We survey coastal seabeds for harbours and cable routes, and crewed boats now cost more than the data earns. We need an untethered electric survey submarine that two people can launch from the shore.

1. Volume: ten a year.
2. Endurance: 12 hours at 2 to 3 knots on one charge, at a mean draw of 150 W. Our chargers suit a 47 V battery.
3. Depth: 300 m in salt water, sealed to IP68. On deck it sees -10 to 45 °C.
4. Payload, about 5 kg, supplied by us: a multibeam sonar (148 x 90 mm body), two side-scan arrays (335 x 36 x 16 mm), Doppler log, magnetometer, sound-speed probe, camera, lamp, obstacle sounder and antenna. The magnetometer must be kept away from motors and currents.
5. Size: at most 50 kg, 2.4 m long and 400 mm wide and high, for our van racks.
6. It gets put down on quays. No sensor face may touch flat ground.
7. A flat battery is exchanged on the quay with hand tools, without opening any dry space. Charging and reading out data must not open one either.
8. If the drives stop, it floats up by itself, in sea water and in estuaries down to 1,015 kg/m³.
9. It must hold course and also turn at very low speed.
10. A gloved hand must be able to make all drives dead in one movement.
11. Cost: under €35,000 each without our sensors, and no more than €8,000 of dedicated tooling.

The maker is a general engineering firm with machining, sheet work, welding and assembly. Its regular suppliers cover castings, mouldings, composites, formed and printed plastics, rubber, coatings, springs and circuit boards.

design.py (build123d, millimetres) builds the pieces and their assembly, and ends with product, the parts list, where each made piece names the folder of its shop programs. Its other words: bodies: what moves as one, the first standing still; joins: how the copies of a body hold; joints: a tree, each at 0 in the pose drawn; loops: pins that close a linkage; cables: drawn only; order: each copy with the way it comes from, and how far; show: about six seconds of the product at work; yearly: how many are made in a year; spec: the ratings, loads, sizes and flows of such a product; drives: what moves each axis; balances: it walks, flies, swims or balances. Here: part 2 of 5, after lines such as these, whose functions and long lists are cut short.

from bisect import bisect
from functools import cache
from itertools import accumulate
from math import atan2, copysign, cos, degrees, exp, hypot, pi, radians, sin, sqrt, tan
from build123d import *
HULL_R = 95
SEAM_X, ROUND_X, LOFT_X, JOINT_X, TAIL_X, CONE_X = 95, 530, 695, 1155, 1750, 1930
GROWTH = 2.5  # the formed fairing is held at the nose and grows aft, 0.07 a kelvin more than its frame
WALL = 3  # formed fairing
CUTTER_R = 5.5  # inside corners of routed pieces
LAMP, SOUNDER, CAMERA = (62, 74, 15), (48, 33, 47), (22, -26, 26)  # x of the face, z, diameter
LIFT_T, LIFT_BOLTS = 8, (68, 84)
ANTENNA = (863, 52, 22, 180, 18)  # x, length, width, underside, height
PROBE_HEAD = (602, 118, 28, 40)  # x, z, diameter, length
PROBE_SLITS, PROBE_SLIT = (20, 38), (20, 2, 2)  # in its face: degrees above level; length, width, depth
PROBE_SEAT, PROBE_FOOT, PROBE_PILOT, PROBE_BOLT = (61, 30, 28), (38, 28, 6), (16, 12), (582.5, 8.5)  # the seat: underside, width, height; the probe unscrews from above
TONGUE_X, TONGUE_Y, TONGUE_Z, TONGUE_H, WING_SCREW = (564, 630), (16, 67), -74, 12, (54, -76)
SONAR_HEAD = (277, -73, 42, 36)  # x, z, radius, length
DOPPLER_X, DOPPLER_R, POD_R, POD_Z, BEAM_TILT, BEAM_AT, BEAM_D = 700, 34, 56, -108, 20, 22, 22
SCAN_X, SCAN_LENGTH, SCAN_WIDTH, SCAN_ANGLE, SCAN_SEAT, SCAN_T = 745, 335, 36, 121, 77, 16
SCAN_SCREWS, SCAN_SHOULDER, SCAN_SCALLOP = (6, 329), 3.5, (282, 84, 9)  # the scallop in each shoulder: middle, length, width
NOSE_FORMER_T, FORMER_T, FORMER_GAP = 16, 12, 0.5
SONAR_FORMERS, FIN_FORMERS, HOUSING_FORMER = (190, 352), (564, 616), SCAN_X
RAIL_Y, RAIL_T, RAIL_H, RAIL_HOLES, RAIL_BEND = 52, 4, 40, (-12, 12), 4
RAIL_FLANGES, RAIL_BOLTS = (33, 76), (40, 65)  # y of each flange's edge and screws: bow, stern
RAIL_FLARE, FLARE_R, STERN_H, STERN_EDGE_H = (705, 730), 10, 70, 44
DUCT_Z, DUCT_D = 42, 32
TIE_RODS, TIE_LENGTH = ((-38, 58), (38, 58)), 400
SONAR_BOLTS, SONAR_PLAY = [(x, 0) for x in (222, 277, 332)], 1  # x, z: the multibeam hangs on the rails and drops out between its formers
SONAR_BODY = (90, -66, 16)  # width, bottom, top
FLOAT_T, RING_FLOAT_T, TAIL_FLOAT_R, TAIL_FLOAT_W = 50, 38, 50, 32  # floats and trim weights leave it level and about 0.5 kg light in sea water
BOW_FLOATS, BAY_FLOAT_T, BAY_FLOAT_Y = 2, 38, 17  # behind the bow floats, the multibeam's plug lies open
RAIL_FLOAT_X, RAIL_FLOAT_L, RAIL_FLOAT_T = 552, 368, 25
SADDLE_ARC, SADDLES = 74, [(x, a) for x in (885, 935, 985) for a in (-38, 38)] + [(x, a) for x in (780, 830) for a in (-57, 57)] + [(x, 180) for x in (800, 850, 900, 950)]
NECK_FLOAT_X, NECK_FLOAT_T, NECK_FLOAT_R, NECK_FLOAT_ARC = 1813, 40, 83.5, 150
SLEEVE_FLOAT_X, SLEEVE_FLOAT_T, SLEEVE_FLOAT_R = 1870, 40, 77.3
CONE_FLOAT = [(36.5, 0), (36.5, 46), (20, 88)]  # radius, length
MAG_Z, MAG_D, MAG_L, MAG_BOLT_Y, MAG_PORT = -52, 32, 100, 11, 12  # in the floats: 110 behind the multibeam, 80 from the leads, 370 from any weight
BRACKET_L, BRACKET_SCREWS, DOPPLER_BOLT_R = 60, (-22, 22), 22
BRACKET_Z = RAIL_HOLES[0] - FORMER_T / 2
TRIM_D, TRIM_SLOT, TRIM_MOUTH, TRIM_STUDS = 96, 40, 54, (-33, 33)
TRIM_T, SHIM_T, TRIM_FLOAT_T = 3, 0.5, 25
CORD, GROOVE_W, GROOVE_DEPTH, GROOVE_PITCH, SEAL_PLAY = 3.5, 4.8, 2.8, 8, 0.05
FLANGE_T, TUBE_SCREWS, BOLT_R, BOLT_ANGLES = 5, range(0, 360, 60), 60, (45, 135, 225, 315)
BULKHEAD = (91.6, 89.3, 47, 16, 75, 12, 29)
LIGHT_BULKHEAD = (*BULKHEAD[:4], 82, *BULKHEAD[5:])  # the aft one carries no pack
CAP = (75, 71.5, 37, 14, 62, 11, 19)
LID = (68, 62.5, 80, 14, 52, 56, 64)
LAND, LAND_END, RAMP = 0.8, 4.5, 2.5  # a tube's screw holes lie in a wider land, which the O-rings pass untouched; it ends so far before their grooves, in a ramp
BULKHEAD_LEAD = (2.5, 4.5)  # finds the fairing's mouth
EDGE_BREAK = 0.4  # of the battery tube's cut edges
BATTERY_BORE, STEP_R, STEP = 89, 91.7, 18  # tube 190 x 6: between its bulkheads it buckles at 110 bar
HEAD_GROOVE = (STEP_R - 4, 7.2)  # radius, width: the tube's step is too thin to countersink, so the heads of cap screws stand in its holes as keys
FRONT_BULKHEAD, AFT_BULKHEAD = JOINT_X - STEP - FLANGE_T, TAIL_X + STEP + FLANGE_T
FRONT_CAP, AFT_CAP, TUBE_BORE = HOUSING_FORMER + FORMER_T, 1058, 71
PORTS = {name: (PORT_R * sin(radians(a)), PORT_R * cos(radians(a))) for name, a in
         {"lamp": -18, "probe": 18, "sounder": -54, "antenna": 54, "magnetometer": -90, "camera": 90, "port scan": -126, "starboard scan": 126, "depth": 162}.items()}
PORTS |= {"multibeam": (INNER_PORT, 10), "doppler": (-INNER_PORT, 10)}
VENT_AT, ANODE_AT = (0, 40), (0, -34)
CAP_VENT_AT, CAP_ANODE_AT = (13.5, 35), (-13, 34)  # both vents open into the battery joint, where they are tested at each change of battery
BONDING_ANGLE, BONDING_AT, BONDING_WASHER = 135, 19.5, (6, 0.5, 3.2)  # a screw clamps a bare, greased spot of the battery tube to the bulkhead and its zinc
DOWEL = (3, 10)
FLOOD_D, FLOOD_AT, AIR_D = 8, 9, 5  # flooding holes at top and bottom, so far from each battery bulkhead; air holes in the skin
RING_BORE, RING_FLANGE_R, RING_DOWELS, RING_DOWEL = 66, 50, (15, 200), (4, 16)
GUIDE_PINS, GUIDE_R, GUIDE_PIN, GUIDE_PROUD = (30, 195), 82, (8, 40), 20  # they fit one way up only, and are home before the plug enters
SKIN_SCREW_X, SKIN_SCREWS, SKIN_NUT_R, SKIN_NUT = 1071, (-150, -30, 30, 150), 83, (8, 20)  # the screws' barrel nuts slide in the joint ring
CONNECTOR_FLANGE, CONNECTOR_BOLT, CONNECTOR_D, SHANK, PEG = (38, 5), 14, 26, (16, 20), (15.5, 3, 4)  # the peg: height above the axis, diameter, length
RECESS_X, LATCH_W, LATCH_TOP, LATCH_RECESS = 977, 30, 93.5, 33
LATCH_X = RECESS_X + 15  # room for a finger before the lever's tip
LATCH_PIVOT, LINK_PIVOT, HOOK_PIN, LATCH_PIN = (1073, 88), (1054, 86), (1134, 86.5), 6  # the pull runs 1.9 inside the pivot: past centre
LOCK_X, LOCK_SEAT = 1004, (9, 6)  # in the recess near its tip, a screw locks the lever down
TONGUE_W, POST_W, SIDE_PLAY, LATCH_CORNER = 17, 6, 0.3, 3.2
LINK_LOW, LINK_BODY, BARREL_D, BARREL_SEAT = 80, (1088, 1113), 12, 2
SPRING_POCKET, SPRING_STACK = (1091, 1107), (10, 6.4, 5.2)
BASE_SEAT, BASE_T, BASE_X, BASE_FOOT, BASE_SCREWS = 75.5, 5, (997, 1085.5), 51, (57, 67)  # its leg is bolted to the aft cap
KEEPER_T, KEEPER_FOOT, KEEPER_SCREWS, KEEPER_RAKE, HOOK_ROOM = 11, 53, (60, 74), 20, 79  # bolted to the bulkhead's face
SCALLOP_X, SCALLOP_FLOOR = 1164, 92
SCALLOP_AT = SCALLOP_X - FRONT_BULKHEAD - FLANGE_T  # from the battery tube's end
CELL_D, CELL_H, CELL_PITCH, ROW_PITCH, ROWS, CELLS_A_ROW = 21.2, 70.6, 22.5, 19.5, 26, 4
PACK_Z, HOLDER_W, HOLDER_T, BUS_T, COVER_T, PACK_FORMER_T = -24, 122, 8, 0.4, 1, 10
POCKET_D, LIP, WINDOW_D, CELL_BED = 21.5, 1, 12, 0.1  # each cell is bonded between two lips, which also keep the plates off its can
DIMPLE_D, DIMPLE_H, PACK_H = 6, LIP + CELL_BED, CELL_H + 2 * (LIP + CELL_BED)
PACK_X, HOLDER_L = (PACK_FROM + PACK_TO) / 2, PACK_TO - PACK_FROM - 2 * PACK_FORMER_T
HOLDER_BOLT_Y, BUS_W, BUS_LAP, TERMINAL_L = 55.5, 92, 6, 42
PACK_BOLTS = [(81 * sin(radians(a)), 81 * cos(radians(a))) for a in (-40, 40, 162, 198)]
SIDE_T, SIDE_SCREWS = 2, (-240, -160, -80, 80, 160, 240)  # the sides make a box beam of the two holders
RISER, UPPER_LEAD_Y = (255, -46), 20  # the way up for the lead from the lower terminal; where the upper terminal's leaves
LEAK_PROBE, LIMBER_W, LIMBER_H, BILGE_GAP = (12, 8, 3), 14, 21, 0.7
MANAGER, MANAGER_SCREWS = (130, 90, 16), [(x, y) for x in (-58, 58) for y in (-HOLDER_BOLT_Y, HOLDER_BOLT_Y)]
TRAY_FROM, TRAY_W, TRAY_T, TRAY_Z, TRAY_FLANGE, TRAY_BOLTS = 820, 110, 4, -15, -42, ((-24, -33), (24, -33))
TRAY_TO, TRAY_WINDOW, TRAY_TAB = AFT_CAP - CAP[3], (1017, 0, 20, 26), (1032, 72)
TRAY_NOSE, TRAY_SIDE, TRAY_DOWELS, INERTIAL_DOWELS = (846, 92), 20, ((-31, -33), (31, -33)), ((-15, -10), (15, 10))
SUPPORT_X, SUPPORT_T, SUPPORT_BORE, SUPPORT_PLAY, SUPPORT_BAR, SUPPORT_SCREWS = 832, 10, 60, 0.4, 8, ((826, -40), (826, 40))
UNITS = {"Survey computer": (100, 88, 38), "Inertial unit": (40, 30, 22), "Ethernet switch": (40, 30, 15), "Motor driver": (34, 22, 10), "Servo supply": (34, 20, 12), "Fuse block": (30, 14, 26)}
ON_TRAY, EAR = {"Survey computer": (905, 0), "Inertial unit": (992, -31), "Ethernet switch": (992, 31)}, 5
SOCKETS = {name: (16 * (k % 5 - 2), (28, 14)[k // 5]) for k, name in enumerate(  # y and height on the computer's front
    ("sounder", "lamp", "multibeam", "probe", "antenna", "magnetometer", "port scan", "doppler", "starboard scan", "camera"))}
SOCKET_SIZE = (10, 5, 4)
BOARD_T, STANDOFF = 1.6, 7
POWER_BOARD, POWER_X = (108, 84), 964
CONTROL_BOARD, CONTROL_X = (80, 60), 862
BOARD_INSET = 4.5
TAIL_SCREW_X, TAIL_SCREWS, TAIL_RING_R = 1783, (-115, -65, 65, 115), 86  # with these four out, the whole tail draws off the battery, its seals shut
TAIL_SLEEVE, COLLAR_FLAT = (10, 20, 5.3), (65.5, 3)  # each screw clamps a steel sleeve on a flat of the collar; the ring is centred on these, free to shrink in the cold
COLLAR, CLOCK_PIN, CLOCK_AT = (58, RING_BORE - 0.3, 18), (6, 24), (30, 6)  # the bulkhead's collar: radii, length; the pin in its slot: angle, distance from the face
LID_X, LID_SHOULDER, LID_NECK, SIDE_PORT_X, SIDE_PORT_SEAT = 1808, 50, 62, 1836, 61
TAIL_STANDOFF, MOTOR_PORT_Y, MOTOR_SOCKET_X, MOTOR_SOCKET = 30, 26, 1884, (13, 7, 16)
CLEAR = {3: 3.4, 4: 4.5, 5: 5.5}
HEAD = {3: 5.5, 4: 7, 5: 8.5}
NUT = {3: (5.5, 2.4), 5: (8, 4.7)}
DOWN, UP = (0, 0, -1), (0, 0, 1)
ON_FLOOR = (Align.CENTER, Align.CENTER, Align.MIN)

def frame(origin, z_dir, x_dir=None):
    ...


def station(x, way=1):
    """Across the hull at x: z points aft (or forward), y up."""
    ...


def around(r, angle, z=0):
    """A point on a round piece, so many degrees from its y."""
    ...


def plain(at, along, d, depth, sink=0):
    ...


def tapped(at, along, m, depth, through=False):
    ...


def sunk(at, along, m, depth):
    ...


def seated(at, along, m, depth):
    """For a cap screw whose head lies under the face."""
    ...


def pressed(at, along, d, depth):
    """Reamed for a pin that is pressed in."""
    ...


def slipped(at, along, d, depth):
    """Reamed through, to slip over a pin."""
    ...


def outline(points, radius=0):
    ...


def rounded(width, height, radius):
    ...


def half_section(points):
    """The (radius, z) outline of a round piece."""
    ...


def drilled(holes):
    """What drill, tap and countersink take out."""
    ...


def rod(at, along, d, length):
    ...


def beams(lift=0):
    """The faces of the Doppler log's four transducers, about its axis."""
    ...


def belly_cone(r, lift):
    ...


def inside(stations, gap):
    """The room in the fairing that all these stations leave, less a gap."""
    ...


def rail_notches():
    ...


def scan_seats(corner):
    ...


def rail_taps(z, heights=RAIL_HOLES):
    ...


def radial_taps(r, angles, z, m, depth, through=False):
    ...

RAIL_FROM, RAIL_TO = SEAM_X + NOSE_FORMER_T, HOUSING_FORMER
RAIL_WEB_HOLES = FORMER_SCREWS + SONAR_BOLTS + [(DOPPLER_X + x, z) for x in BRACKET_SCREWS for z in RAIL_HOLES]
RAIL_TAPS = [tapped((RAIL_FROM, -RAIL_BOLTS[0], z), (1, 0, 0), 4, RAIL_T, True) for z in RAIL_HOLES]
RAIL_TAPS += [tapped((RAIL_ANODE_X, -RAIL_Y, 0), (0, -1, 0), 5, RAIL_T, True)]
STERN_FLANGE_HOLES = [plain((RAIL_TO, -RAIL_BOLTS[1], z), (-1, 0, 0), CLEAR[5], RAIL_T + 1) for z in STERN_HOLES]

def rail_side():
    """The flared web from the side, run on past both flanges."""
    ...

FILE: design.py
def stern_corners(edge):
    """What is cut off the stern flange at this edge, along the side-scan array's seat."""
    back = RAIL_H / 2 * tan(radians(SCAN_ANGLE - 90))
    return [outline([(edge - way * back, side * (STERN_EDGE_H + way * RAIL_H) / 2) for way in (-1, 1)] + [(edge + back, side * (STERN_EDGE_H + RAIL_H) / 2)]) for side in (-1, 1)]


def make_rail():
    with BuildPart() as rail:
        with BuildSketch():
            with BuildLine():
                x0, x1, y = RAIL_FROM + RAIL_T / 2, RAIL_TO - RAIL_T / 2, -RAIL_Y - RAIL_T / 2
                FilletPolyline((x0, -RAIL_FLANGES[0]), (x0, y), (x1, y), (x1, -RAIL_FLANGES[1]), radius=RAIL_BEND + RAIL_T / 2)
            trace(line_width=RAIL_T)
        extrude(amount=STERN_H, both=True)
        extrude(Plane.XZ * rail_side(), HULL_R, both=True, mode=Mode.INTERSECT)
        for corner in stern_corners(RAIL_FLANGES[1]):
            extrude(station(RAIL_TO, -1) * corner, 2 * RAIL_T, both=True, mode=Mode.SUBTRACT)
        add([rod((x, -RAIL_Y + 1, z), (0, -1, 0), CLEAR[4], RAIL_T + 2) for x, z in RAIL_WEB_HOLES], mode=Mode.SUBTRACT)
        add(drilled(RAIL_TAPS + STERN_FLANGE_HOLES), mode=Mode.SUBTRACT)
    return rail.part


RAIL_FLOAT_HOLES = [plain((x - RAIL_FLOAT_X, z, RAIL_FLOAT_T), DOWN, 9, RAIL_FLOAT_T + 1) for x, z in RAIL_WEB_HOLES if abs(x - RAIL_FLOAT_X) < RAIL_FLOAT_L / 2]


def rail_float_sketch():
    with BuildSketch() as sketch:
        RectangleRounded(RAIL_FLOAT_L, RAIL_H + 10, 3)
    return sketch.sketch


def make_rail_float():
    with BuildPart() as block:
        extrude(rail_float_sketch(), RAIL_FLOAT_T, dir=UP)
        add(drilled(RAIL_FLOAT_HOLES), mode=Mode.SUBTRACT)
    return block.part


FLOAT_HOLES = [plain((y, z, FLOAT_T), DOWN, CLEAR[5], FLOAT_T + 1) for y, z in TIE_RODS]


def bow_float_sketch():
    with BuildSketch() as sketch:
        add(inside([SONAR_FORMERS[0], SONAR_FORMERS[1]], 1.5))
        with Locations((0, RAIL_H / 2 - 100)):
            Rectangle(300, 200, mode=Mode.SUBTRACT)
        with Locations((0, DUCT_Z - 24)):
            SlotOverall(DUCT_D + 48, DUCT_D, rotation=90, mode=Mode.SUBTRACT)
    return sketch.sketch


def make_bow_float():
    with BuildPart() as block:
        extrude(bow_float_sketch(), FLOAT_T, dir=UP)
        add(drilled(FLOAT_HOLES), mode=Mode.SUBTRACT)
    return block.part


def mid_float_sketch():
    with BuildSketch() as sketch:
        add(inside([SONAR_FORMERS[1], ROUND_X], 1.5))
        add(rail_notches(), mode=Mode.SUBTRACT)
        with Locations((0, -96)):  # over the keel's lugs
            RectangleRounded(90, 40, CUTTER_R, mode=Mode.SUBTRACT)
        with Locations((0, DUCT_Z)):
            Circle(DUCT_D / 2, mode=Mode.SUBTRACT)
        with Locations((0, MAG_Z - MAG_D / 2)):  # the magnetometer drops out below
            SlotCenterToCenter(MAG_D, MAG_D + 1, rotation=90, mode=Mode.SUBTRACT)
    return sketch.sketch


def make_mid_float():
    with BuildPart() as block:
        extrude(mid_float_sketch(), FLOAT_T, dir=UP)
        add(drilled(FLOAT_HOLES), mode=Mode.SUBTRACT)
    return block.part


BAY_FLOAT_HOLES = [plain((*TIE_RODS[1], BAY_FLOAT_T), DOWN, 12, BAY_FLOAT_T + 1)]


def bay_float_sketch():
    with BuildSketch() as sketch:
        add(inside([ROUND_X], 1.5))
        with Locations((BAY_FLOAT_Y, TONGUE_Z + TONGUE_H / 2 + 1)):
            Rectangle(HULL_R, 2 * HULL_R, align=(Align.MIN, Align.MIN), mode=Mode.INTERSECT)
        add(rail_notches(), mode=Mode.SUBTRACT)
    return sketch.sketch


def make_bay_float():
    with BuildPart() as block:
        extrude(bay_float_sketch(), BAY_FLOAT_T, dir=UP)
        add(drilled(BAY_FLOAT_HOLES), mode=Mode.SUBTRACT)
    return block.part


def sector(inner, outer, arc):
    with BuildSketch() as sketch:
        Circle(outer)
        Circle(inner, mode=Mode.SUBTRACT)
        add(outline([(0, 0), *(around(2 * outer, side * arc / 2)[:2] for side in (1, 0, -1))]), mode=Mode.INTERSECT)
    return sketch.sketch


def saddle_float_sketch():
    return sector(CAP[0] + 0.05, HULL_R - WALL - 0.7, SADDLE_ARC)


def neck_float_sketch():
    return sector(LID_NECK + 0.05, NECK_FLOAT_R, NECK_FLOAT_ARC)


def sleeve_float_sketch():
    return sector(LID[0] + 0.05, SLEEVE_FLOAT_R, NECK_FLOAT_ARC)


def ring_float_sketch():
    with BuildSketch() as sketch:
        Circle(RING_BORE + 0.2)
        Circle(TRIM_D / 2 + 1.5, mode=Mode.SUBTRACT)
        with Locations((0, -RING_BORE)):  # open to the flooding hole
            Rectangle(12, RING_BORE, mode=Mode.SUBTRACT)
    return sketch.sketch


def horseshoe():
    """Goes round the camera, or round a module plug with the anode and vent above it."""
    with BuildSketch() as sketch:
        Circle(TRIM_D / 2)
        with Locations((0, (TRIM_D - TRIM_SLOT) / 2)):
            RectangleRounded(TRIM_SLOT, TRIM_D, CUTTER_R, mode=Mode.SUBTRACT)
        with Locations((0, (TRIM_D + TRIM_SLOT) / 2)):
            RectangleRounded(TRIM_MOUTH, TRIM_D, CUTTER_R, mode=Mode.SUBTRACT)
        fillet(sketch.vertices().group_by(Axis.Y)[-1], 6)
    return sketch.sketch


def stud_holes(thickness):
    return [plain((y, 0, thickness), DOWN, CLEAR[5], thickness + 1) for y in TRIM_STUDS]


def make_horseshoe(thickness):
    with BuildPart() as plate:
        extrude(horseshoe(), thickness, dir=UP)
        add(drilled(stud_holes(thickness)), mode=Mode.SUBTRACT)
    return plate.part


def tail_float_sketch():
    with BuildSketch() as sketch:
        Circle(TAIL_FLOAT_R)
        Rectangle(TAIL_FLOAT_W, 3 * TAIL_FLOAT_R, mode=Mode.INTERSECT)  # a thruster's plug and the slack of its lead lie on each side
    return sketch.sketch


def make_float(sketch, thickness):
    with BuildPart() as block:
        extrude(sketch, thickness, dir=UP)
    return block.part


def make_saddle_float():
    return make_float(saddle_float_sketch(), FLOAT_T)


def make_ring_float():
    return make_float(ring_float_sketch(), RING_FLOAT_T)


def make_tail_float():
    return make_float(tail_float_sketch(), FLOAT_T)


def make_neck_float():
    return make_float(neck_float_sketch(), NECK_FLOAT_T)


def make_sleeve_float():
    return make_float(sleeve_float_sketch(), SLEEVE_FLOAT_T)


def make_trim_float():
    return make_horseshoe(TRIM_FLOAT_T)


def make_cone_float():
    with BuildPart() as block:
        revolve(half_section([(0, 0), *CONE_FLOAT, (0, CONE_FLOAT[-1][1])]), Axis.Z)
    return block.part


BRACKET_HOLES = [plain(around(DOPPLER_BOLT_R, a, FORMER_T), DOWN, CLEAR[4], FORMER_T + 1) for a in BOLT_ANGLES] + rail_taps(FORMER_T / 2, BRACKET_SCREWS)


def bracket_sketch():
    with BuildSketch() as sketch:
        RectangleRounded(2 * RAIL_Y, BRACKET_L, 2)
        Circle(8, mode=Mode.SUBTRACT)
    return sketch.sketch


def make_doppler_bracket():
    with BuildPart() as bracket:
        extrude(bracket_sketch(), FORMER_T, dir=UP)
        add(drilled(BRACKET_HOLES), mode=Mode.SUBTRACT)
    return bracket.part


SEAT_L = FIN_FORMERS[1] - FIN_FORMERS[0] - FORMER_T
SEAT_X, SEAT_TOP = FIN_FORMERS[1] - SEAT_L / 2, PROBE_SEAT[0] + PROBE_SEAT[2]
PROBE_TAPS = [tapped((PROBE_BOLT[0] - SEAT_X, side * PROBE_BOLT[1], PROBE_SEAT[2]), DOWN, 4, 16) for side in (-1, 1)]
PROBE_SEAT_HOLES = [plain((PROBE_HEAD[0] - SEAT_X, 0, PROBE_SEAT[2]), DOWN, PROBE_PILOT[0], PROBE_SEAT[2] + 1), *PROBE_TAPS,
                    *(tapped((-SEAT_L / 2, 0, z - PROBE_SEAT[0]), (1, 0, 0), 5, 12) for z in LIFT_BOLTS)]


def probe_seat_sketch():
    return rounded(SEAT_L, PROBE_SEAT[1], 2)


def make_probe_seat():
    with BuildPart() as seat:
        extrude(probe_seat_sketch(), PROBE_SEAT[2], dir=UP)
        add(drilled(PROBE_SEAT_HOLES), mode=Mode.SUBTRACT)
    return seat.part


def make_trim_weight():
    return make_horseshoe(TRIM_T)


def make_trim_shim():
    return make_horseshoe(SHIM_T)


# ================================================================ bought sensors; only their faces are shown
def stud(length, m=10):
    """The hollow stud that holds a unit and takes its lead."""
    return rod((0, 0, 0), DOWN, m, length) - rod((0, 0, 1), DOWN, 6.4, length + 2)


def make_lamp():
    reach, r = SEAM_X - LAMP[0], LAMP[2] / 2
    with BuildPart() as lamp:
        revolve(half_section([(0, 0), (11, 0), (11, 16), (r, 18), (r, reach), (r - 1, reach), (r - 1, reach - 0.6), (0, reach - 0.6)]), Axis.Z)
        add(stud(14))
    return lamp.part


def make_sounder():
    with BuildPart() as sounder:
        Cylinder(SOUNDER[2] / 2, SEAM_X - SOUNDER[0], align=ON_FLOOR)
        fillet(sounder.edges().sort_by(Axis.Z)[-1], 1)
        add(stud(14))
    return sounder.part


def make_camera():
    reach, r = SEAM_X - CAMERA[0], CAMERA[2] / 2
    with BuildPart() as camera:
        revolve(half_section([(0, 0), (18, 0), (18, 44), (r, 49), (r, reach), (r - 3, reach), (r - 3, reach - 3), (0, reach - 3)]), Axis.Z)
        add(stud(14))
    return camera.part


def make_camera_lens():
    reach, r = SEAM_X - CAMERA[0], CAMERA[2] / 2 - 3
    with BuildPart() as lens:
        with BuildSketch(Plane.XZ):
            with BuildLine():
                Polyline((0, reach + 2.5), (0, reach - 3), (r, reach - 3), (r, reach - 1))
                TangentArc((0, reach + 2.5), (r, reach - 1), tangent=(1, 0))
            make_face()
        revolve(axis=Axis.Z)
    return lens.part


SONAR_TAPS = [tapped((x, side * RAIL_Y, z), (0, -side, 0), 4, 14) for side in (-1, 1) for x, z in SONAR_BOLTS]


def make_multibeam():
    (x, z, r, length), (width, low, top) = SONAR_HEAD, SONAR_BODY
    with BuildPart() as sonar:
        with Locations(station(x) * Pos(0, z)):
            Cylinder(r, length)
        fillet(sonar.edges().filter_by(GeomType.CIRCLE), 7)
        with BuildSketch(station(SONAR_FORMERS[0] + FORMER_T + SONAR_PLAY)):
            with Locations((0, (low + top) / 2)):
                RectangleRounded(width, top - low, 12)
        extrude(amount=SONAR_FORMERS[1] - SONAR_FORMERS[0] - FORMER_T - 2 * SONAR_PLAY)
        add([rod(boss["at"], boss["along"], 14, 10) for boss in SONAR_TAPS])
        with Locations((SONAR_FORMERS[1] - 30, 0, top)):  # angled plug
            Box(20, 14, 18, align=ON_FLOOR)
        add(drilled(SONAR_TAPS), mode=Mode.SUBTRACT)
    return sonar.part


DOPPLER_TAPS = [tapped(around(DOPPLER_BOLT_R, a, BRACKET_Z), DOWN, 4, 10) for a in BOLT_ANGLES] + [tapped((0, 0, POD_Z + 4), UP, 4, 10)]


def make_doppler_log():
    with BuildPart() as log:
        revolve(half_section([*belly_cone(DOPPLER_R, 4), (DOPPLER_R, BRACKET_Z), (0, BRACKET_Z)]), Axis.Z)
        with Locations(*beams(-0.2)):
            Cylinder(BEAM_D / 2, 10, align=ON_FLOOR)
        add(drilled(DOPPLER_TAPS), mode=Mode.SUBTRACT)
    return log.part


MAG_TAPS = [tapped((side * MAG_BOLT_Y, 0, 0), UP, 4, 10) for side in (-1, 1)]


def make_magnetometer():
    with BuildPart() as sensor:
        Cylinder(MAG_D / 2, MAG_L, align=ON_FLOOR)
        chamfer(sensor.edges().filter_by(GeomType.CIRCLE), 1.5)
        add(drilled(MAG_TAPS), mode=Mode.SUBTRACT)
    return sensor.part


def make_probe():
    x, z, d, length = PROBE_HEAD
    with BuildPart() as probe:
        with Locations((x, 0, z)):
            Cylinder(d / 2, length, rotation=(90, 0, 0))
        fillet(probe.edges().filter_by(GeomType.CIRCLE), 2)
        add([rod((x, side * (length / 2 - 3), z), (0, side, 0), d - 8, 5) for side in (-1, 1)], mode=Mode.SUBTRACT)
        with Locations(*(Pos(x, 0, z) * Rot(0, angle - 90, 90) * Pos(0, 0, d / 2 - PROBE_SLIT[2]) for angle in PROBE_SLITS)):
            Box(*PROBE_SLIT[:2], 2 * PROBE_SLIT[2], align=ON_FLOOR, mode=Mode.SUBTRACT)
        with Locations((x, 0, SEAT_TOP)):
            Box(26, PROBE_FOOT[1], 19, align=ON_FLOOR)
        with Locations((SEAT_X, 0, SEAT_TOP)):
            Box(*PROBE_FOOT, align=ON_FLOOR)
        add(rod((x, 0, SEAT_TOP), DOWN, PROBE_PILOT[0] - 0.2, PROBE_PILOT[1]))  # its connector is its pilot
        chamfer(probe.edges().sort_by(Axis.Z)[0], 1)
        add([rod((PROBE_BOLT[0], side * PROBE_BOLT[1], SEAT_TOP), UP, CLEAR[4], PROBE_FOOT[2]) for side in (-1, 1)], mode=Mode.SUBTRACT)
    return probe.part


def make_probe_mirror():
    with BuildPart() as plate:
        Cylinder(PROBE_HEAD[2] / 2 - 4, 1, align=ON_FLOOR)
    return plate.part


def make_side_scan():
    with BuildPart() as array:
        with BuildSketch():
            with Locations((SCAN_LENGTH / 2, 0)):
                RectangleRounded(SCAN_LENGTH, SCAN_WIDTH, 4)
        extrude(amount=SCAN_T)
        fillet(array.edges().group_by(Axis.Z)[-1], SCAN_SHOULDER)
        with BuildSketch(Plane.XY.offset(SCAN_T)):
            with Locations(*((SCAN_SCALLOP[0], side * SCAN_WIDTH / 2) for side in (-1, 1))):
                SlotOverall(*SCAN_SCALLOP[1:])
        extrude(amount=-SCAN_SCALLOP[2] / 2, mode=Mode.SUBTRACT)
        with BuildSketch(Plane.XY.offset(SCAN_T)):  # the acoustic face
            with Locations(((SCAN_SCREWS[0] + SCAN_SCREWS[1]) / 2, 0)):
                RectangleRounded(SCAN_SCREWS[1] - SCAN_SCREWS[0] - 26, 18, 2)
        extrude(amount=-0.8, mode=Mode.SUBTRACT)
        add(drilled([seated((x, 0, SCAN_T), DOWN, 4, SCAN_T + 1) for x in SCAN_SCREWS]), mode=Mode.SUBTRACT)
    return array.part


def make_antenna():
    with BuildPart() as antenna:
        Box(ANTENNA[1], ANTENNA[2], ANTENNA[4], align=ON_FLOOR)
        chamfer(antenna.edges().filter_by(Axis.Z), 3)
    return antenna.part


# ================================================================ pressure housings
def grooves(closure):
    return [closure[6] + k * GROOVE_PITCH for k in range(2)]


def head_groove():
    return [BULKHEAD[5] + side * HEAD_GROOVE[1] / 2 for side in (-1, 1)]


def closure_profile(closure):
    """A closure from its outer face: flange, spigot with its screw land, two O-ring grooves and a lead-in, recess."""
    flange, bore, length, floor, recess = closure[:5]
    r, root, land = bore - SEAL_PLAY, bore - GROOVE_DEPTH, closure[6] - LAND_END - 0.3
    lead, lead_length = BULKHEAD_LEAD if closure is BULKHEAD else (0.5, 0.5)
    head = [(flange - lead, 0), (flange, lead_length), (flange, FLANGE_T), (r + LAND, FLANGE_T)]
    if closure is LID:
        head = [(LID_NECK - 0.5, 0), (LID_NECK, 0.5), (LID_NECK, LID_SHOULDER - FLANGE_T), (flange, LID_SHOULDER - FLANGE_T), (flange, LID_SHOULDER), (r + LAND, LID_SHOULDER)]
    if closure is LIGHT_BULKHEAD:
        inner, outer, height = COLLAR
        head = [(inner, 0), (inner, -height), (outer - 1, -height), (outer, 2 - height), (outer, 0), *head]
    if closure in (BULKHEAD, LIGHT_BULKHEAD):
        near, far = head_groove()
        head += [(r + LAND, near), (HEAD_GROOVE[0], near), (HEAD_GROOVE[0], far), (r + LAND, far)]
    seals = [p for z in grooves(closure) for p in ((r, z), (root, z), (root, z + GROOVE_W), (r, z + GROOVE_W))]
    return [(0, 0), *head, (r + LAND, land), (r, land + RAMP), *seals, (r, length - 2), (r - 0.7, length), (recess, length), (recess, floor), (0, floor)]


def spigot_taps(closure, depth, angles=TUBE_SCREWS):
    return radial_taps(closure[1] + LAND - SEAL_PLAY, angles, closure[5], 4, depth)


def port(x, y, closure):
    return tapped((x, y, 0), UP, 10, closure[3], True)


CONNECTOR_TAPS = [tapped((a * CONNECTOR_BOLT, b * CONNECTOR_BOLT, 0), UP, 4, 8.1) for a in (-1, 1) for b in (-1, 1)]


def connector_holes(closure):
    return [plain((0, 0, 0), UP, SHANK[0], closure[3] + 1), plain((0, PEG[0], 0), UP, PEG[1] + 0.1, PEG[2] + 1), *CONNECTOR_TAPS]


def dowel_seats(r):
    return [pressed(around(r, a), UP, RING_DOWEL[0], RING_DOWEL[1] / 2) for a in RING_DOWELS]


def dowel_holes(r):
    """In the ring that faces those seats."""
    return [plain(around(r, -a), UP, RING_DOWEL[0] + 0.1, FORMER_T + 1) for a in RING_DOWELS]


def face_taps(r, angles=BOLT_ANGLES):
    return [tapped(around(r, a), UP, 5, 9.2) for a in angles]


ANODE_TAP = tapped((*ANODE_AT, 0), UP, 5, 9.2)
PACK_TAPS = [tapped((y, z, BULKHEAD[2]), DOWN, 4, 12) for y, z in PACK_BOLTS]
KEEPER_TAPS = [tapped((side * r, 0, 0), UP, 5, 10.2) for side in (-1, 1) for r in KEEPER_SCREWS]
GUIDE_HOLES = [plain(around(GUIDE_R, a), UP, GUIDE_PIN[0] + 0.2, GUIDE_PROUD + 1, GUIDE_PIN[0] + 2) for a in GUIDE_PINS]
SHEAR_TAPS = radial_taps(HEAD_GROOVE[0], TUBE_SCREWS, BULKHEAD[5], 4, 9.2)
BONDING_TAPS = radial_taps(BULKHEAD[1] + LAND - SEAL_PLAY, [BONDING_ANGLE], BONDING_AT, 3, 7)
COLLAR_TAPS = radial_taps(COLLAR_FLAT[0], TAIL_SCREWS, AFT_BULKHEAD - TAIL_SCREW_X, 5, COLLAR[1] - COLLAR[0], True)
COLLAR_FLOODS = [plain(around(COLLAR[1], a, -FLOOD_AT), around(-1, a), FLOOD_D, COLLAR[1] - COLLAR[0] + 1) for a in (0, 180)]
FRONT_BULKHEAD_HOLES = [*connector_holes(BULKHEAD), port(*VENT_AT, BULKHEAD), ANODE_TAP, *GUIDE_HOLES, *PACK_TAPS, *KEEPER_TAPS, *SHEAR_TAPS, *BONDING_TAPS]
AFT_BULKHEAD_HOLES = [*connector_holes(BULKHEAD), ANODE_TAP, *COLLAR_TAPS, *COLLAR_FLOODS, *SHEAR_TAPS]


def latch_notches(seat, corner):
    return [Pos(side * (seat + 20), 0) * rounded(40, LATCH_RECESS + 4, corner) for side in (-1, 1)]


def make_front_bulkhead():
    with BuildPart() as bulkhead:
        revolve(half_section(closure_profile(BULKHEAD)), Axis.Z)
        for notch in latch_notches(HOOK_ROOM, CUTTER_R):
            extrude(notch, FLANGE_T + STEP, mode=Mode.SUBTRACT)
        add(drilled(FRONT_BULKHEAD_HOLES), mode=Mode.SUBTRACT)
    return bulkhead.part


CLOCK_SLOT, CLOCK_FLOOR = CLOCK_PIN[0] + 0.2, CLOCK_AT[1] - CLOCK_PIN[0] / 2 - 0.5


def clock_slot():
    return Rot(0, 0, -CLOCK_AT[0]) * Pos(0, sum(COLLAR[:2]) / 2) * rounded(CLOCK_SLOT, 17, 2.8)


def make_aft_bulkhead():
    with BuildPart() as bulkhead:
        revolve(half_section(closure_profile(LIGHT_BULKHEAD)), Axis.Z)
        extrude(Pos(0, 0, -CLOCK_FLOOR) * clock_slot(), COLLAR[2], dir=DOWN, mode=Mode.SUBTRACT)
        with Locations(*[Rot(0, 0, a) * Pos(0, COLLAR_FLAT[0], -COLLAR_FLAT[1]) for a in TAIL_SCREWS]):
            Box(2 * TAIL_SLEEVE[0], 2, COLLAR[2], align=(Align.CENTER, Align.MIN, Align.MAX), mode=Mode.SUBTRACT)
        add(drilled(AFT_BULKHEAD_HOLES), mode=Mode.SUBTRACT)
    return bulkhead.part


TRAY_TAPS = [tapped((-y, z, CAP[3]), DOWN, 4, 8) for y, z in TRAY_BOLTS]
TRAY_DOWEL_SEATS = [pressed((-y, z, CAP[3]), DOWN, DOWEL[0], DOWEL[1] - TRAY_T) for y, z in TRAY_DOWELS]
FRONT_CAP_HOLES = [*(port(y, z, CAP) for y, z in PORTS.values()), *face_taps(BOLT_R), *dowel_seats(BOLT_R), *spigot_taps(CAP, 8.4)]
BASE_TAPS = [tapped((side * r, 0, 0), UP, 5, 9.2) for side in (1, -1) for r in BASE_SCREWS]
MID_STUD_TAPS = [tapped((y, 0, 0), UP, 5, 9.2) for y in TRIM_STUDS]
CAP_VENT, CAP_ANODE_TAP = port(*CAP_VENT_AT, CAP), tapped((*CAP_ANODE_AT, 0), UP, 5, 9.2)
AFT_CAP_HOLES = [*connector_holes(CAP), CAP_VENT, CAP_ANODE_TAP, *face_taps(BOLT_R), *dowel_seats(BOLT_R), *BASE_TAPS, *MID_STUD_TAPS, *TRAY_TAPS, *TRAY_DOWEL_SEATS, *spigot_taps(CAP, 8.4)]


def make_front_cap():
    with BuildPart() as cap:
        revolve(half_section(closure_profile(CAP)), Axis.Z)
        add(drilled(FRONT_CAP_HOLES), mode=Mode.SUBTRACT)
    return cap.part


def make_aft_cap():
    with BuildPart() as cap:
        revolve(half_section(closure_profile(CAP)), Axis.Z)
        add(drilled(AFT_CAP_HOLES), mode=Mode.SUBTRACT)
    return cap.part


def mouth(closure, shoulder=FLANGE_T):
    """A tube's mouth from its end: chamfer, screw land, and the ramp down to the seal bore."""
    r, end = closure[1], closure[6] - shoulder - LAND_END
    return [(r + LAND + 0.3, 0), (r + LAND, 0.8), (r + LAND, end), (r, end + RAMP)]


def seal_bore(closure, bore):
    """The mouth, the seal bore, and the step back to the tube's own bore."""
    end = closure[2] - FLANGE_T + 2
    return [*mouth(closure), (closure[1], end), (bore, end + 2)]


def tube_holes(r, places, angles=TUBE_SCREWS):
    return [sunk(around(r, a, z), around(-1, a), 4, 7) for z in places for a in angles]


BATTERY_L, ELECTRONICS_L = AFT_BULKHEAD - FRONT_BULKHEAD - 2 * FLANGE_T, AFT_CAP - FRONT_CAP - 2 * FLANGE_T
BATTERY_TUBE_HOLES = [plain(around(STEP_R, a, z), around(-1, a), HEAD[4] + 0.1, 4) for z in (BULKHEAD[5] - FLANGE_T, BATTERY_L - BULKHEAD[5] + FLANGE_T) for a in TUBE_SCREWS]
BONDING_HOLE = plain(around(STEP_R, BONDING_ANGLE, BONDING_AT - FLANGE_T), around(-1, BONDING_ANGLE), CLEAR[3], 4)
ELECTRONICS_TUBE_HOLES = tube_holes(CAP[0], (CAP[5] - FLANGE_T, ELECTRONICS_L - CAP[5] + FLANGE_T))
BATTERY_STEP = [(STEP_R - EDGE_BREAK, 0), (STEP_R, EDGE_BREAK), (STEP_R, STEP), (HULL_R - EDGE_BREAK, STEP), (HULL_R, STEP + EDGE_BREAK)]  # lies under the fairings


def latch_cuts():
    """The hook's notch and the finger room behind it, each by its floor's distance from the axis."""
    with BuildSketch() as scallop:
        with Locations((0, SCALLOP_AT - 15)):
            SlotCenterToCenter(30, LATCH_RECESS, rotation=90)
    return {BATTERY_BORE - 3: rounded(LATCH_RECESS, 2 * STEP, CUTTER_R), SCALLOP_FLOOR: scallop.sketch}


def make_battery_tube():
    end = seal_bore(BULKHEAD, BATTERY_BORE)[::-1] + BATTERY_STEP
    with BuildPart() as tube:
        revolve(half_section(end + [(r, BATTERY_L - z) for r, z in end[::-1]]), Axis.Z)
        for angle in (0, 180):
            for floor, cut in latch_cuts().items():
                extrude(Rot(0, 0, angle) * (Plane.YZ.offset(floor) * cut), HULL_R - floor + 1, mode=Mode.SUBTRACT)
        add(drilled([*BATTERY_TUBE_HOLES, BONDING_HOLE]), mode=Mode.SUBTRACT)
    return tube.part


def make_electronics_tube():
    end = seal_bore(CAP, TUBE_BORE)[::-1] + [(CAP[0], 0)]
    with BuildPart() as tube:
        revolve(half_section(end + [(r, ELECTRONICS_L - z) for r, z in end[::-1]]), Axis.Z)
        add(drilled(ELECTRONICS_TUBE_HOLES), mode=Mode.SUBTRACT)
    return tube.part


def flood_holes(r, length):
    return [plain(around(r, a, length - FLOOD_AT), around(-1, a), FLOOD_D, r - RING_BORE + 1) for a in (0, 180)]


RING_L, RING_R, RING_CORNER = FRONT_BULKHEAD - AFT_CAP, HULL_R - WALL - 0.3, 7.5
RING_PINS = [pressed(around(GUIDE_R, a, RING_L), DOWN, GUIDE_PIN[0], GUIDE_PIN[1] - GUIDE_PROUD) for a in GUIDE_PINS]
RING_SKIN_HOLES = [hole for a in SKIN_SCREWS for hole in (plain(around(SKIN_NUT_R, a), UP, SKIN_NUT[0] + 0.1, SKIN_SCREW_X - AFT_CAP + SKIN_NUT[1] / 2 + GROWTH),
                                                         plain(around(RING_R, a, SKIN_SCREW_X - AFT_CAP), around(-1, a), 4 + 2 * GROWTH, 13.5))]
RING_SCAN_TAPS = radial_taps(SCAN_SEAT, (-SCAN_ANGLE, SCAN_ANGLE), SCAN_X + SCAN_SCREWS[1] - AFT_CAP, 4, SCAN_SEAT - RING_BORE, True)
RING_BOLTS = [plain(around(BOLT_R, a), UP, CLEAR[5], FORMER_T + 1) for a in BOLT_ANGLES]
JOINT_RING_HOLES = RING_BOLTS + dowel_holes(BOLT_R) + RING_PINS + RING_SKIN_HOLES + RING_SCAN_TAPS + flood_holes(RING_R, RING_L)
SCAN_POCKET = SCAN_X + SCAN_LENGTH + 1 - AFT_CAP
LEG_SLOT = FORMER_T + 6  # from each face, for the latch's base and keeper with their screws


def ring_profile(r, length, bore):
    return [(RING_FLANGE_R, 0), (r - 1, 0), (r, 1), (r, length - 1), (r - 1, length), (bore, length), (bore, FORMER_T), (RING_FLANGE_R, FORMER_T)]


def leg_slots():
    return [Pos(side * RING_BORE, 0) * rounded(56, TONGUE_W + 1.5, RING_CORNER) for side in (-1, 1)]

def make_joint_ring():
    with BuildPart() as ring:
        revolve(half_section(ring_profile(RING_R, RING_L, RING_BORE)), Axis.Z)
        for slot in leg_slots():
            extrude(slot, LEG_SLOT, mode=Mode.SUBTRACT)
            extrude(Pos(0, 0, RING_L) * slot, LEG_SLOT, dir=DOWN, mode=Mode.SUBTRACT)
        for notch in latch_notches(BASE_SEAT, RING_CORNER):
            extrude(notch, RING_L, mode=Mode.SUBTRACT)
        for seat in scan_seats(RING_CORNER):
            extrude(seat, SCAN_POCKET, mode=Mode.SUBTRACT)
        add(drilled(JOINT_RING_HOLES), mode=Mode.SUBTRACT)
    return ring.part


# ================================================================ latches, drawn about the lever's pivot
LATCH_ORIGIN = Pos(-LATCH_PIVOT[0], 0, -LATCH_PIVOT[1])
LATCH_SIDE = LATCH_ORIGIN * Location(Plane.XZ)
HEEL, SHOULDER, EYE_R, LINK_END = BASE_SEAT + BASE_T, LINK_PIVOT[0] - 7, LATCH_TOP - LATCH_PIVOT[1], HOOK_PIN[0] + 6.5


def on_latch(x, r, y=0):
    return (LATCH_ORIGIN * Pos(x, y, r)).position


def pin_hole(at, d, width):
    return plain(on_latch(*at, -width / 2), (0, 1, 0), d, width + 2)


def side_window(x0, x1, low, high, corner=LATCH_CORNER):
    """A rounded rectangle in the latch's side view."""
    return LATCH_SIDE * Pos((x0 + x1) / 2, (low + high) / 2) * rounded(x1 - x0, high - low, corner)


def top_window(x0, x1, width, corner=LATCH_CORNER):
    """A rounded rectangle in the latch's top view, drawn at its seat."""
    return LATCH_ORIGIN * Pos((x0 + x1) / 2, 0, BASE_SEAT) * rounded(x1 - x0, width, corner)


def flanks(window, width):
    """What this window takes off both sides to leave that width."""
    return [Solid.extrude(Pos(0, side * width / 2, 0) * window.face(), (0, side * LATCH_W, 0)) for side in (-1, 1)]


BASE_HOLES = [plain(on_latch(AFT_CAP + FORMER_T, r), (-1, 0, 0), CLEAR[5], FORMER_T + 1) for r in BASE_SCREWS]
LOCK_TAP = tapped(on_latch(LOCK_X, HEEL), DOWN, 4, BASE_T, True)
POST_HOLE = pin_hole(LATCH_PIVOT, LATCH_PIN + 0.1, TONGUE_W)


def base_sketch():
    (x0, x1), post, leg = BASE_X, LATCH_PIVOT[0] - EYE_R, AFT_CAP + FORMER_T
    with BuildSketch() as sketch:
        add(outline([(x0, BASE_SEAT), (AFT_CAP, BASE_SEAT), (AFT_CAP, BASE_FOOT), (leg, BASE_FOOT), (leg, BASE_SEAT), (x1, BASE_SEAT), (x1, LATCH_TOP), (post, LATCH_TOP), (post, HEEL), (x0, HEEL)]))
        fillet([v for v in sketch.vertices() if v.X == post or (v.X, v.Y) == (leg, BASE_SEAT)], LATCH_CORNER)
    return LATCH_SIDE * sketch.sketch


def post_window():
    return side_window(LATCH_PIVOT[0] - 14, LATCH_PIVOT[0] + EYE_R + 0.5, HEEL, LATCH_TOP + 5)


def make_latch_base():
    with BuildPart() as base:
        extrude(base_sketch(), TONGUE_W / 2, both=True)
        add(flanks(post_window(), POST_W), mode=Mode.SUBTRACT)
        add(drilled([*BASE_HOLES, LOCK_TAP, POST_HOLE]), mode=Mode.SUBTRACT)
    return base.part


LOCK_HOLE = plain(on_latch(LOCK_X, LATCH_TOP), DOWN, CLEAR[4], LATCH_TOP - HEEL + 1) | {"seat": list(LOCK_SEAT)}
LEVER_HOLES = [pin_hole(LATCH_PIVOT, LATCH_PIN - 0.03, LATCH_W) | {"pin": LATCH_W}, pin_hole(LINK_PIVOT, LATCH_PIN + 0.1, LATCH_W), LOCK_HOLE]


def lever_sketch():
    """Its heel stops on the base."""
    x, r = LATCH_PIVOT
    with BuildSketch() as sketch:
        with BuildLine():
            Polyline((x, LATCH_TOP), (LATCH_X, LATCH_TOP), (LATCH_X, LATCH_TOP - 4), (BASE_X[0], HEEL), (x - 13, HEEL), (x, r - EYE_R))
            ThreePointArc((x, r - EYE_R), (x + EYE_R, r), (x, LATCH_TOP))
        make_face()
        fillet(sketch.vertices().group_by(Axis.X)[0], 1)
    return LATCH_SIDE * sketch.sketch


def tongue_window():
    return side_window(SHOULDER, LATCH_PIVOT[0] + 12, HEEL - 8, LATCH_TOP + 8, RING_CORNER)


def post_slot():
    return top_window(LATCH_PIVOT[0] - 12, LATCH_PIVOT[0] + 10, POST_W + 2 * SIDE_PLAY, 2.8)


def make_latch_lever():
    with BuildPart() as lever:
        extrude(lever_sketch(), LATCH_W / 2, both=True)
        add(flanks(tongue_window(), TONGUE_W), mode=Mode.SUBTRACT)
        extrude(post_slot(), LATCH_W, mode=Mode.SUBTRACT)
        add(drilled(LEVER_HOLES), mode=Mode.SUBTRACT)
    return lever.part


KNEE_HOLE = pin_hole(LINK_PIVOT, LATCH_PIN - 0.03, LATCH_W) | {"pin": LATCH_W}
DRAW_HOLE = plain(on_latch(LINK_BODY[1], HOOK_PIN[1]), (-1, 0, 0), CLEAR[5], LINK_BODY[1] - SPRING_POCKET[1] + 1)
SPRING_X, POCKET_ROOF = SPRING_POCKET[1] - SPRING_STACK[1], HOOK_PIN[1] + SPRING_STACK[0] / 2 + SIDE_PLAY


def latch_link_sketch():
    (x, r), low, end = LINK_PIVOT, LINK_LOW, LINK_END
    with BuildSketch() as sketch:
        with BuildLine():
            Polyline((x, 2 * r - low), (x + 14, LATCH_TOP), (end - 2, LATCH_TOP), (end, LATCH_TOP - 2), (end, low + 1.5), (end - 6, low), (x, low))
            ThreePointArc((x, low), (x - r + low, r), (x, 2 * r - low))
        make_face()
    return LATCH_SIDE * sketch.sketch


def link_forks():
    return [top_window(x0, x1, TONGUE_W + 2 * SIDE_PLAY) for x0, x1 in ((SHOULDER - 3, LINK_BODY[0]), (LINK_BODY[1], LINK_END + 4))]


def trunnion_slot():
    return side_window(HOOK_PIN[0] - LATCH_PIN / 2 - 0.5, LINK_END + 4, *(HOOK_PIN[1] + side * (LATCH_PIN + 0.05) / 2 for side in (-1, 1)), 2.8)


def spring_pockets():
    """In the link's underside: one holds the nut's flats, the other the springs."""
    return [top_window(SPRING_POCKET[0], SPRING_X + 3, NUT[5][0] + 0.1, 2.3), top_window(SPRING_X - 1, SPRING_POCKET[1], SPRING_STACK[0] + 5, 2.3)]


def make_latch_link():
    with BuildPart() as link:
        extrude(latch_link_sketch(), LATCH_W / 2, both=True)
        for fork in link_forks():
            extrude(fork, LATCH_W, mode=Mode.SUBTRACT)
        for pocket in spring_pockets():
            extrude(pocket, POCKET_ROOF - BASE_SEAT, mode=Mode.SUBTRACT)
        extrude(trunnion_slot(), LATCH_W, both=True, mode=Mode.SUBTRACT)
        add(drilled([KNEE_HOLE, DRAW_HOLE]), mode=Mode.SUBTRACT)
    return link.part


TRUNNION_R = LATCH_PIN / 2 - 0.015
HOOK_HALF = [(TRUNNION_R - 0.4, LATCH_W / 2), (TRUNNION_R, LATCH_W / 2 - 0.4), (TRUNNION_R, TONGUE_W / 2), (BARREL_D / 2 - 0.4, TONGUE_W / 2), (BARREL_D / 2, TONGUE_W / 2 - 0.4)]
HOOK_HOLE = plain((BARREL_D / 2, 0, 0), (-1, 0, 0), CLEAR[5], BARREL_D + 1) | {"seat": [HEAD[5] + 0.5, BARREL_SEAT]}


def make_hook_pin():
    with BuildPart() as pin:
        revolve(half_section([(0, LATCH_W / 2), *HOOK_HALF, *((r, -z) for r, z in HOOK_HALF[::-1]), (0, -LATCH_W / 2)]), Axis.Z)
        add(drilled([HOOK_HOLE]), mode=Mode.SUBTRACT)
    return pin.part


KEEPER_X = FRONT_BULKHEAD - KEEPER_T
KEEPER_HOLES = [plain(on_latch(KEEPER_X, r), (1, 0, 0), CLEAR[5], KEEPER_T + 1) for r in KEEPER_SCREWS]


def keeper_sketch():
    """Its horns lean over the hook and draw it down into the seat."""
    centre, r, rake = Vector(*HOOK_PIN), BARREL_D / 2, radians(KEEPER_RAKE)
    low = Vector(FRONT_BULKHEAD, centre.Y - sqrt(r**2 - (centre.X - FRONT_BULKHEAD) ** 2))
    high = centre + Vector(-cos(rake), sin(rake)) * r
    tip = Vector(high.X + (LATCH_TOP - high.Y) * tan(rake), LATCH_TOP)
    with BuildSketch() as sketch:
        with BuildLine():
            Polyline(high, tip, (KEEPER_X + 3, LATCH_TOP), (KEEPER_X, LATCH_TOP - 3), (KEEPER_X, KEEPER_FOOT), (FRONT_BULKHEAD, KEEPER_FOOT), low)
            ThreePointArc(low, centre - Vector(r, 0), high)
        make_face()
    return LATCH_SIDE * sketch.sketch


def keeper_fork():
    """Between the horns, for the draw screw."""
    return frame(on_latch(KEEPER_X, HOOK_PIN[1] + 6), (1, 0, 0), UP) * rounded(19, 6.4, 2.8)


def make_keeper():
    with BuildPart() as keeper:
        extrude(keeper_sketch(), TONGUE_W / 2, both=True)
        extrude(keeper_fork(), KEEPER_T, mode=Mode.SUBTRACT)
        add(drilled(KEEPER_HOLES), mode=Mode.SUBTRACT)
    return keeper.part


# ================================================================ battery
def row_x(row):
    return (row - (ROWS - 1) / 2) * ROW_PITCH


CELLS = [(row_x(row), (k - (CELLS_A_ROW - 1) / 2 + (0.25 if row % 2 else -0.25)) * CELL_PITCH) for row in range(ROWS) for k in range(CELLS_A_ROW)]
HOLDER_END_TAPS = [tapped((way * HOLDER_L / 2, side * HOLDER_BOLT_Y, HOLDER_T / 2), (-way, 0, 0), 4, 12) for way in (-1, 1) for side in (-1, 1)]
MANAGER_TAPS = [tapped((x, y, 0), UP, 3, HOLDER_T, True) for x, y in MANAGER_SCREWS]
HOLDER_SIDE_TAPS = [tapped((x, side * HOLDER_W / 2, HOLDER_T / 2), (0, -side, 0), 3, 7) for side in (-1, 1) for x in SIDE_SCREWS]
HOLDER_LEVELS = (PACK_Z - PACK_H / 2, PACK_Z + PACK_H / 2 - HOLDER_T)
LOWER, UPPER = 1, -1  # the upper holder and plates mirror the lower ones, and lie upside down


def holder_holes(hand):
    pockets = [plain((x, hand * y, HOLDER_T), DOWN, WINDOW_D, HOLDER_T + 1) | {"seat": [POCKET_D, HOLDER_T - LIP]} for x, y in CELLS]
    return [*pockets, plain((RISER[0], hand * RISER[1], HOLDER_T), DOWN, 7, HOLDER_T + 1), *MANAGER_TAPS * (hand == UPPER), *HOLDER_END_TAPS, *HOLDER_SIDE_TAPS]


def holder_sketch():
    with BuildSketch() as sketch:
        RectangleRounded(HOLDER_L, HOLDER_W, 1.5)
    return sketch.sketch


def make_cell_holder(hand=LOWER):
    with BuildPart() as holder:
        extrude(holder_sketch(), HOLDER_T, dir=UP)
        add(drilled(holder_holes(hand)), mode=Mode.SUBTRACT)
    return holder.part


def make_upper_cell_holder():
    return make_cell_holder(UPPER)


def make_pack_side():
    with BuildPart() as side:
        with BuildSketch():
            RectangleRounded(HOLDER_L - 4, PACK_H, 3)
            with Locations(*[(x, z + HOLDER_T / 2 - PACK_Z) for x in SIDE_SCREWS for z in HOLDER_LEVELS]):
                Circle(CLEAR[3] / 2, mode=Mode.SUBTRACT)
        extrude(amount=SIDE_T)
    return side.part


def make_cell():
    """21700 cell, plus at the top."""
    r, h = CELL_D / 2, CELL_H / 2
    with BuildPart() as cell:
        revolve(half_section([(0, -h), (r - 0.8, -h), (r, 0.8 - h), (r, h - 1.4), (r - 0.8, h - 0.6), (5, h - 0.6), (5, h), (0, h)]), Axis.Z)
    return cell.part


def under_rows(rows, middle):
    """The cells of these rows, from a plate's middle."""
    return [(x - middle, y) for k, (x, y) in enumerate(CELLS) if k // CELLS_A_ROW in rows]


TERMINAL_X = row_x(ROWS - 2) - BUS_LAP + TERMINAL_L / 2
BUS_PLATE = (3 * ROW_PITCH + 2 * BUS_LAP, BUS_W, under_rows(range(4), row_x(1.5)))
TERMINAL_PLATE = (TERMINAL_L, BUS_W + 8, under_rows(range(ROWS - 2, ROWS), TERMINAL_X))


def make_dimpled(length, width, cells, hand):
    """A dimple reaches each cell through its window."""
    with BuildPart() as plate:
        Box(length, width, BUS_T, align=ON_FLOOR)
        for z, mode in ((BUS_T, Mode.ADD), (0, Mode.SUBTRACT)):
            with Locations(*[(x, hand * y, z) for x, y in cells]):
                Cone(DIMPLE_D / 2 + DIMPLE_H, DIMPLE_D / 2, DIMPLE_H, align=ON_FLOOR, mode=mode)
    return plate.part


def make_bus_plate():
    return make_dimpled(*BUS_PLATE, LOWER)


def make_upper_bus_plate():
    return make_dimpled(*BUS_PLATE, UPPER)


def make_terminal_plate():
    return make_dimpled(*TERMINAL_PLATE, LOWER)


def make_upper_terminal_plate():
    return make_dimpled(*TERMINAL_PLATE, UPPER)


def make_pack_cover():
    with BuildPart() as cover:
        with BuildSketch():
            RectangleRounded(HOLDER_L - 1, BUS_W + 10, 2)
            with Locations((-MANAGER[0] / 2 - 24, 0), (-RISER[0], UPPER_LEAD_Y), RISER):  # balance leads and thermistor; the two terminals' leads
                Circle(4, mode=Mode.SUBTRACT)
        extrude(amount=COVER_T)
    return cover.part


PACK_END_SCREWS = [(side * HOLDER_BOLT_Y, z + HOLDER_T / 2) for side in (-1, 1) for z in HOLDER_LEVELS]
PACK_FORMER_HOLES = [sunk((y, z, 0), UP, 4, PACK_FORMER_T + 1) for y, z in PACK_END_SCREWS] + [plain((y, z, 0), UP, CLEAR[4], PACK_FORMER_T + 1) for y, z in PACK_BOLTS]


def pack_former_sketch():
    with BuildSketch() as sketch:
        Circle(BATTERY_BORE - 0.4)
        with Locations((0, 12)):
            RectangleRounded(84, 116, 24, mode=Mode.SUBTRACT)
        with Locations((0, -BATTERY_BORE)):
            RectangleRounded(LIMBER_W, 2 * LIMBER_H, CUTTER_R, mode=Mode.SUBTRACT)
    return sketch.sketch


def make_pack_former():
    with BuildPart() as former:
        extrude(pack_former_sketch(), PACK_FORMER_T, dir=UP)
        add(drilled(PACK_FORMER_HOLES), mode=Mode.SUBTRACT)
    return former.part


def make_battery_manager():
    with BuildPart() as manager:
        with BuildSketch():
            RectangleRounded(MANAGER[0], HOLDER_W - 2, 3)
            with Locations(*MANAGER_SCREWS):
                Circle(CLEAR[3] / 2, mode=Mode.SUBTRACT)
        extrude(amount=2)
        Box(*MANAGER, align=ON_FLOOR)
        with Locations((0, 0, MANAGER[2])):
            with GridLocations(1, 12, 1, 6):  # its heat sink
                Box(MANAGER[0], 7, 6, mode=Mode.SUBTRACT)
    return manager.part


# ================================================================ electronics
def board_holes(size):
    return [(a * (size[0] / 2 - BOARD_INSET), b * (size[1] / 2 - BOARD_INSET)) for a in (-1, 1) for b in (-1, 1)]


def ears(name):
    return [(side * (UNITS[name][0] / 2 + EAR), 0) for side in (-1, 1)]


TRAY_UNIT_TAPS = [tapped((x + dx, y, TRAY_Z + TRAY_T), DOWN, 3, TRAY_T, True) for name, (x, y) in ON_TRAY.items() for dx, _ in ears(name)]
TRAY_BOARD_TAPS = [tapped((x + dx, y, TRAY_Z), UP, 3, TRAY_T, True) for x, size in ((POWER_X, POWER_BOARD), (CONTROL_X, CONTROL_BOARD)) for dx, y in board_holes(size)]
SUPPORT_TAPS = [tapped((x, y, TRAY_Z + TRAY_T), DOWN, 3, TRAY_T, True) for x, y in SUPPORT_SCREWS]
INERTIAL_SEATS = [pressed(Vector(*ON_TRAY["Inertial unit"], TRAY_Z + TRAY_T) + at, DOWN, DOWEL[0], TRAY_T) for at in INERTIAL_DOWELS]
TRAY_HOLES = [*TRAY_UNIT_TAPS, *TRAY_BOARD_TAPS, *SUPPORT_TAPS, *INERTIAL_SEATS, *(slipped((TRAY_TO, y, z), (-1, 0, 0), DOWEL[0], TRAY_T) for y, z in TRAY_DOWELS)]


def tray_floor():
    """What stays flat."""
    with BuildSketch() as sketch:
        with Locations(((TRAY_FROM + TRAY_TAB[0]) / 2, 0)):
            RectangleRounded(TRAY_TAB[0] - TRAY_FROM, TRAY_NOSE[1], 2)
    return sketch.sketch


def make_tray():
    with BuildPart() as tray:
        with BuildSketch(Plane.XZ):
            with BuildLine():
                x, z = TRAY_TO - TRAY_T / 2, TRAY_Z + TRAY_T / 2
                FilletPolyline((TRAY_TAB[0] - 1, z), (x, z), (x, TRAY_FLANGE), radius=1.5 * TRAY_T)
            trace(line_width=TRAY_T)
        extrude(amount=TRAY_TAB[1] / 2, both=True)
        with BuildSketch(Plane.YZ.offset(TRAY_NOSE[0])):
            with BuildLine():
                y, top = (TRAY_W - TRAY_T) / 2, TRAY_Z + TRAY_SIDE
                FilletPolyline((-y, top), (-y, z), (y, z), (y, top), radius=1.5 * TRAY_T)
            trace(line_width=TRAY_T)
        extrude(amount=TRAY_TAB[0] - TRAY_NOSE[0], dir=(1, 0, 0))
        extrude(Pos(0, 0, TRAY_Z) * tray_floor(), TRAY_T)
        extrude(Pos(*TRAY_WINDOW[:2], TRAY_Z) * rounded(*TRAY_WINDOW[2:], 4), TRAY_T, mode=Mode.SUBTRACT)
        add([rod((TRAY_TO + 1, y, z), (-1, 0, 0), CLEAR[4], TRAY_T + 2) for y, z in TRAY_BOLTS], mode=Mode.SUBTRACT)
        add(drilled(TRAY_HOLES), mode=Mode.SUBTRACT)
    return tray.part


def make_tray_support():
    """Its O-ring takes up the play in the tube's bore."""
    r, root, land = TUBE_BORE - SUPPORT_PLAY, TUBE_BORE - GROOVE_DEPTH, (SUPPORT_T - GROOVE_W) / 2
    side, top = [(SUPPORT_BORE, 0), (r - 0.6, 0), (r, 1), (r, land), (root, land)], TRAY_Z + TRAY_T
    with BuildPart() as support:
        revolve(half_section(side + [(a, SUPPORT_T - z) for a, z in side[::-1]]), Axis.Z)
        with Locations((0, top, SUPPORT_T)):  # the tray is screwed under this bar
            Box(2 * SUPPORT_BORE + 2, SUPPORT_BAR, SUPPORT_T, align=(Align.CENTER, Align.MIN, Align.MAX))
            Box(TRAY_NOSE[1], SUPPORT_BAR, SUPPORT_X + SUPPORT_T - TRAY_FROM, align=(Align.CENTER, Align.MIN, Align.MAX))
        for way in (-1, 1):  # a strut from each end of the bar to the rim
            with Locations((way * (TRAY_NOSE[1] / 2 - 2), top, 0)):
                Box(6, SUPPORT_BORE - 4, SUPPORT_T, align=(Align.CENTER, Align.MIN, Align.MIN))
        add([rod((y, top, x - SUPPORT_X), (0, 1, 0), CLEAR[3], SUPPORT_BAR) for x, y in SUPPORT_SCREWS], mode=Mode.SUBTRACT)
        add(rod((0, -SUPPORT_BORE, 0), UP, 11, SUPPORT_T), mode=Mode.SUBTRACT)  # lets a leak run through to its probe
    return support.part


def socket_room():
    """For a small plug; one corner is cut off as its key."""
    a, b = SOCKET_SIZE[0] / 2, SOCKET_SIZE[1] / 2
    return Solid.extrude(outline([(-a, -b), (a, -b), (a, b - 2), (a - 2, b), (-a, b)]).face(), (0, 0, SOCKET_SIZE[2]))


def make_unit(name):
    length, width, height = UNITS[name]
    with BuildPart() as unit:
        Box(length, width, height, align=ON_FLOOR)
        chamfer(unit.edges().group_by(Axis.Z)[-1], 1)
        with BuildSketch():
            SlotOverall(length + 4 * EAR - 2, 8)
            with Locations(*ears(name)):
                Circle(CLEAR[3] / 2, mode=Mode.SUBTRACT)
        extrude(amount=3)
        if name == "Survey computer":
            add([station(-length / 2) * Pos(*at) * socket_room() for at in SOCKETS.values()], mode=Mode.SUBTRACT)
        if name == "Inertial unit":
            add([rod((x, y, 0), UP, DOWEL[0] + 0.02, DOWEL[1] - TRAY_T + 1) for x, y in INERTIAL_DOWELS], mode=Mode.SUBTRACT)
    return unit.part


def make_motor_socket():
    with BuildPart() as socket:
        Box(*MOTOR_SOCKET, align=ON_FLOOR)
        add([Pos(0, 0, z) * socket_room() for z in (0, MOTOR_SOCKET[2] - SOCKET_SIZE[2])], mode=Mode.SUBTRACT)
    return socket.part


def make_board(size):
    with BuildPart() as board:
        with BuildSketch():
            Rectangle(*size)
            with Locations(*board_holes(size)):
                Circle(1.6, mode=Mode.SUBTRACT)
        extrude(amount=BOARD_T)
    return board.part


def make_power_board():
    return make_board(POWER_BOARD)


def make_control_board():
    return make_board(CONTROL_BOARD)
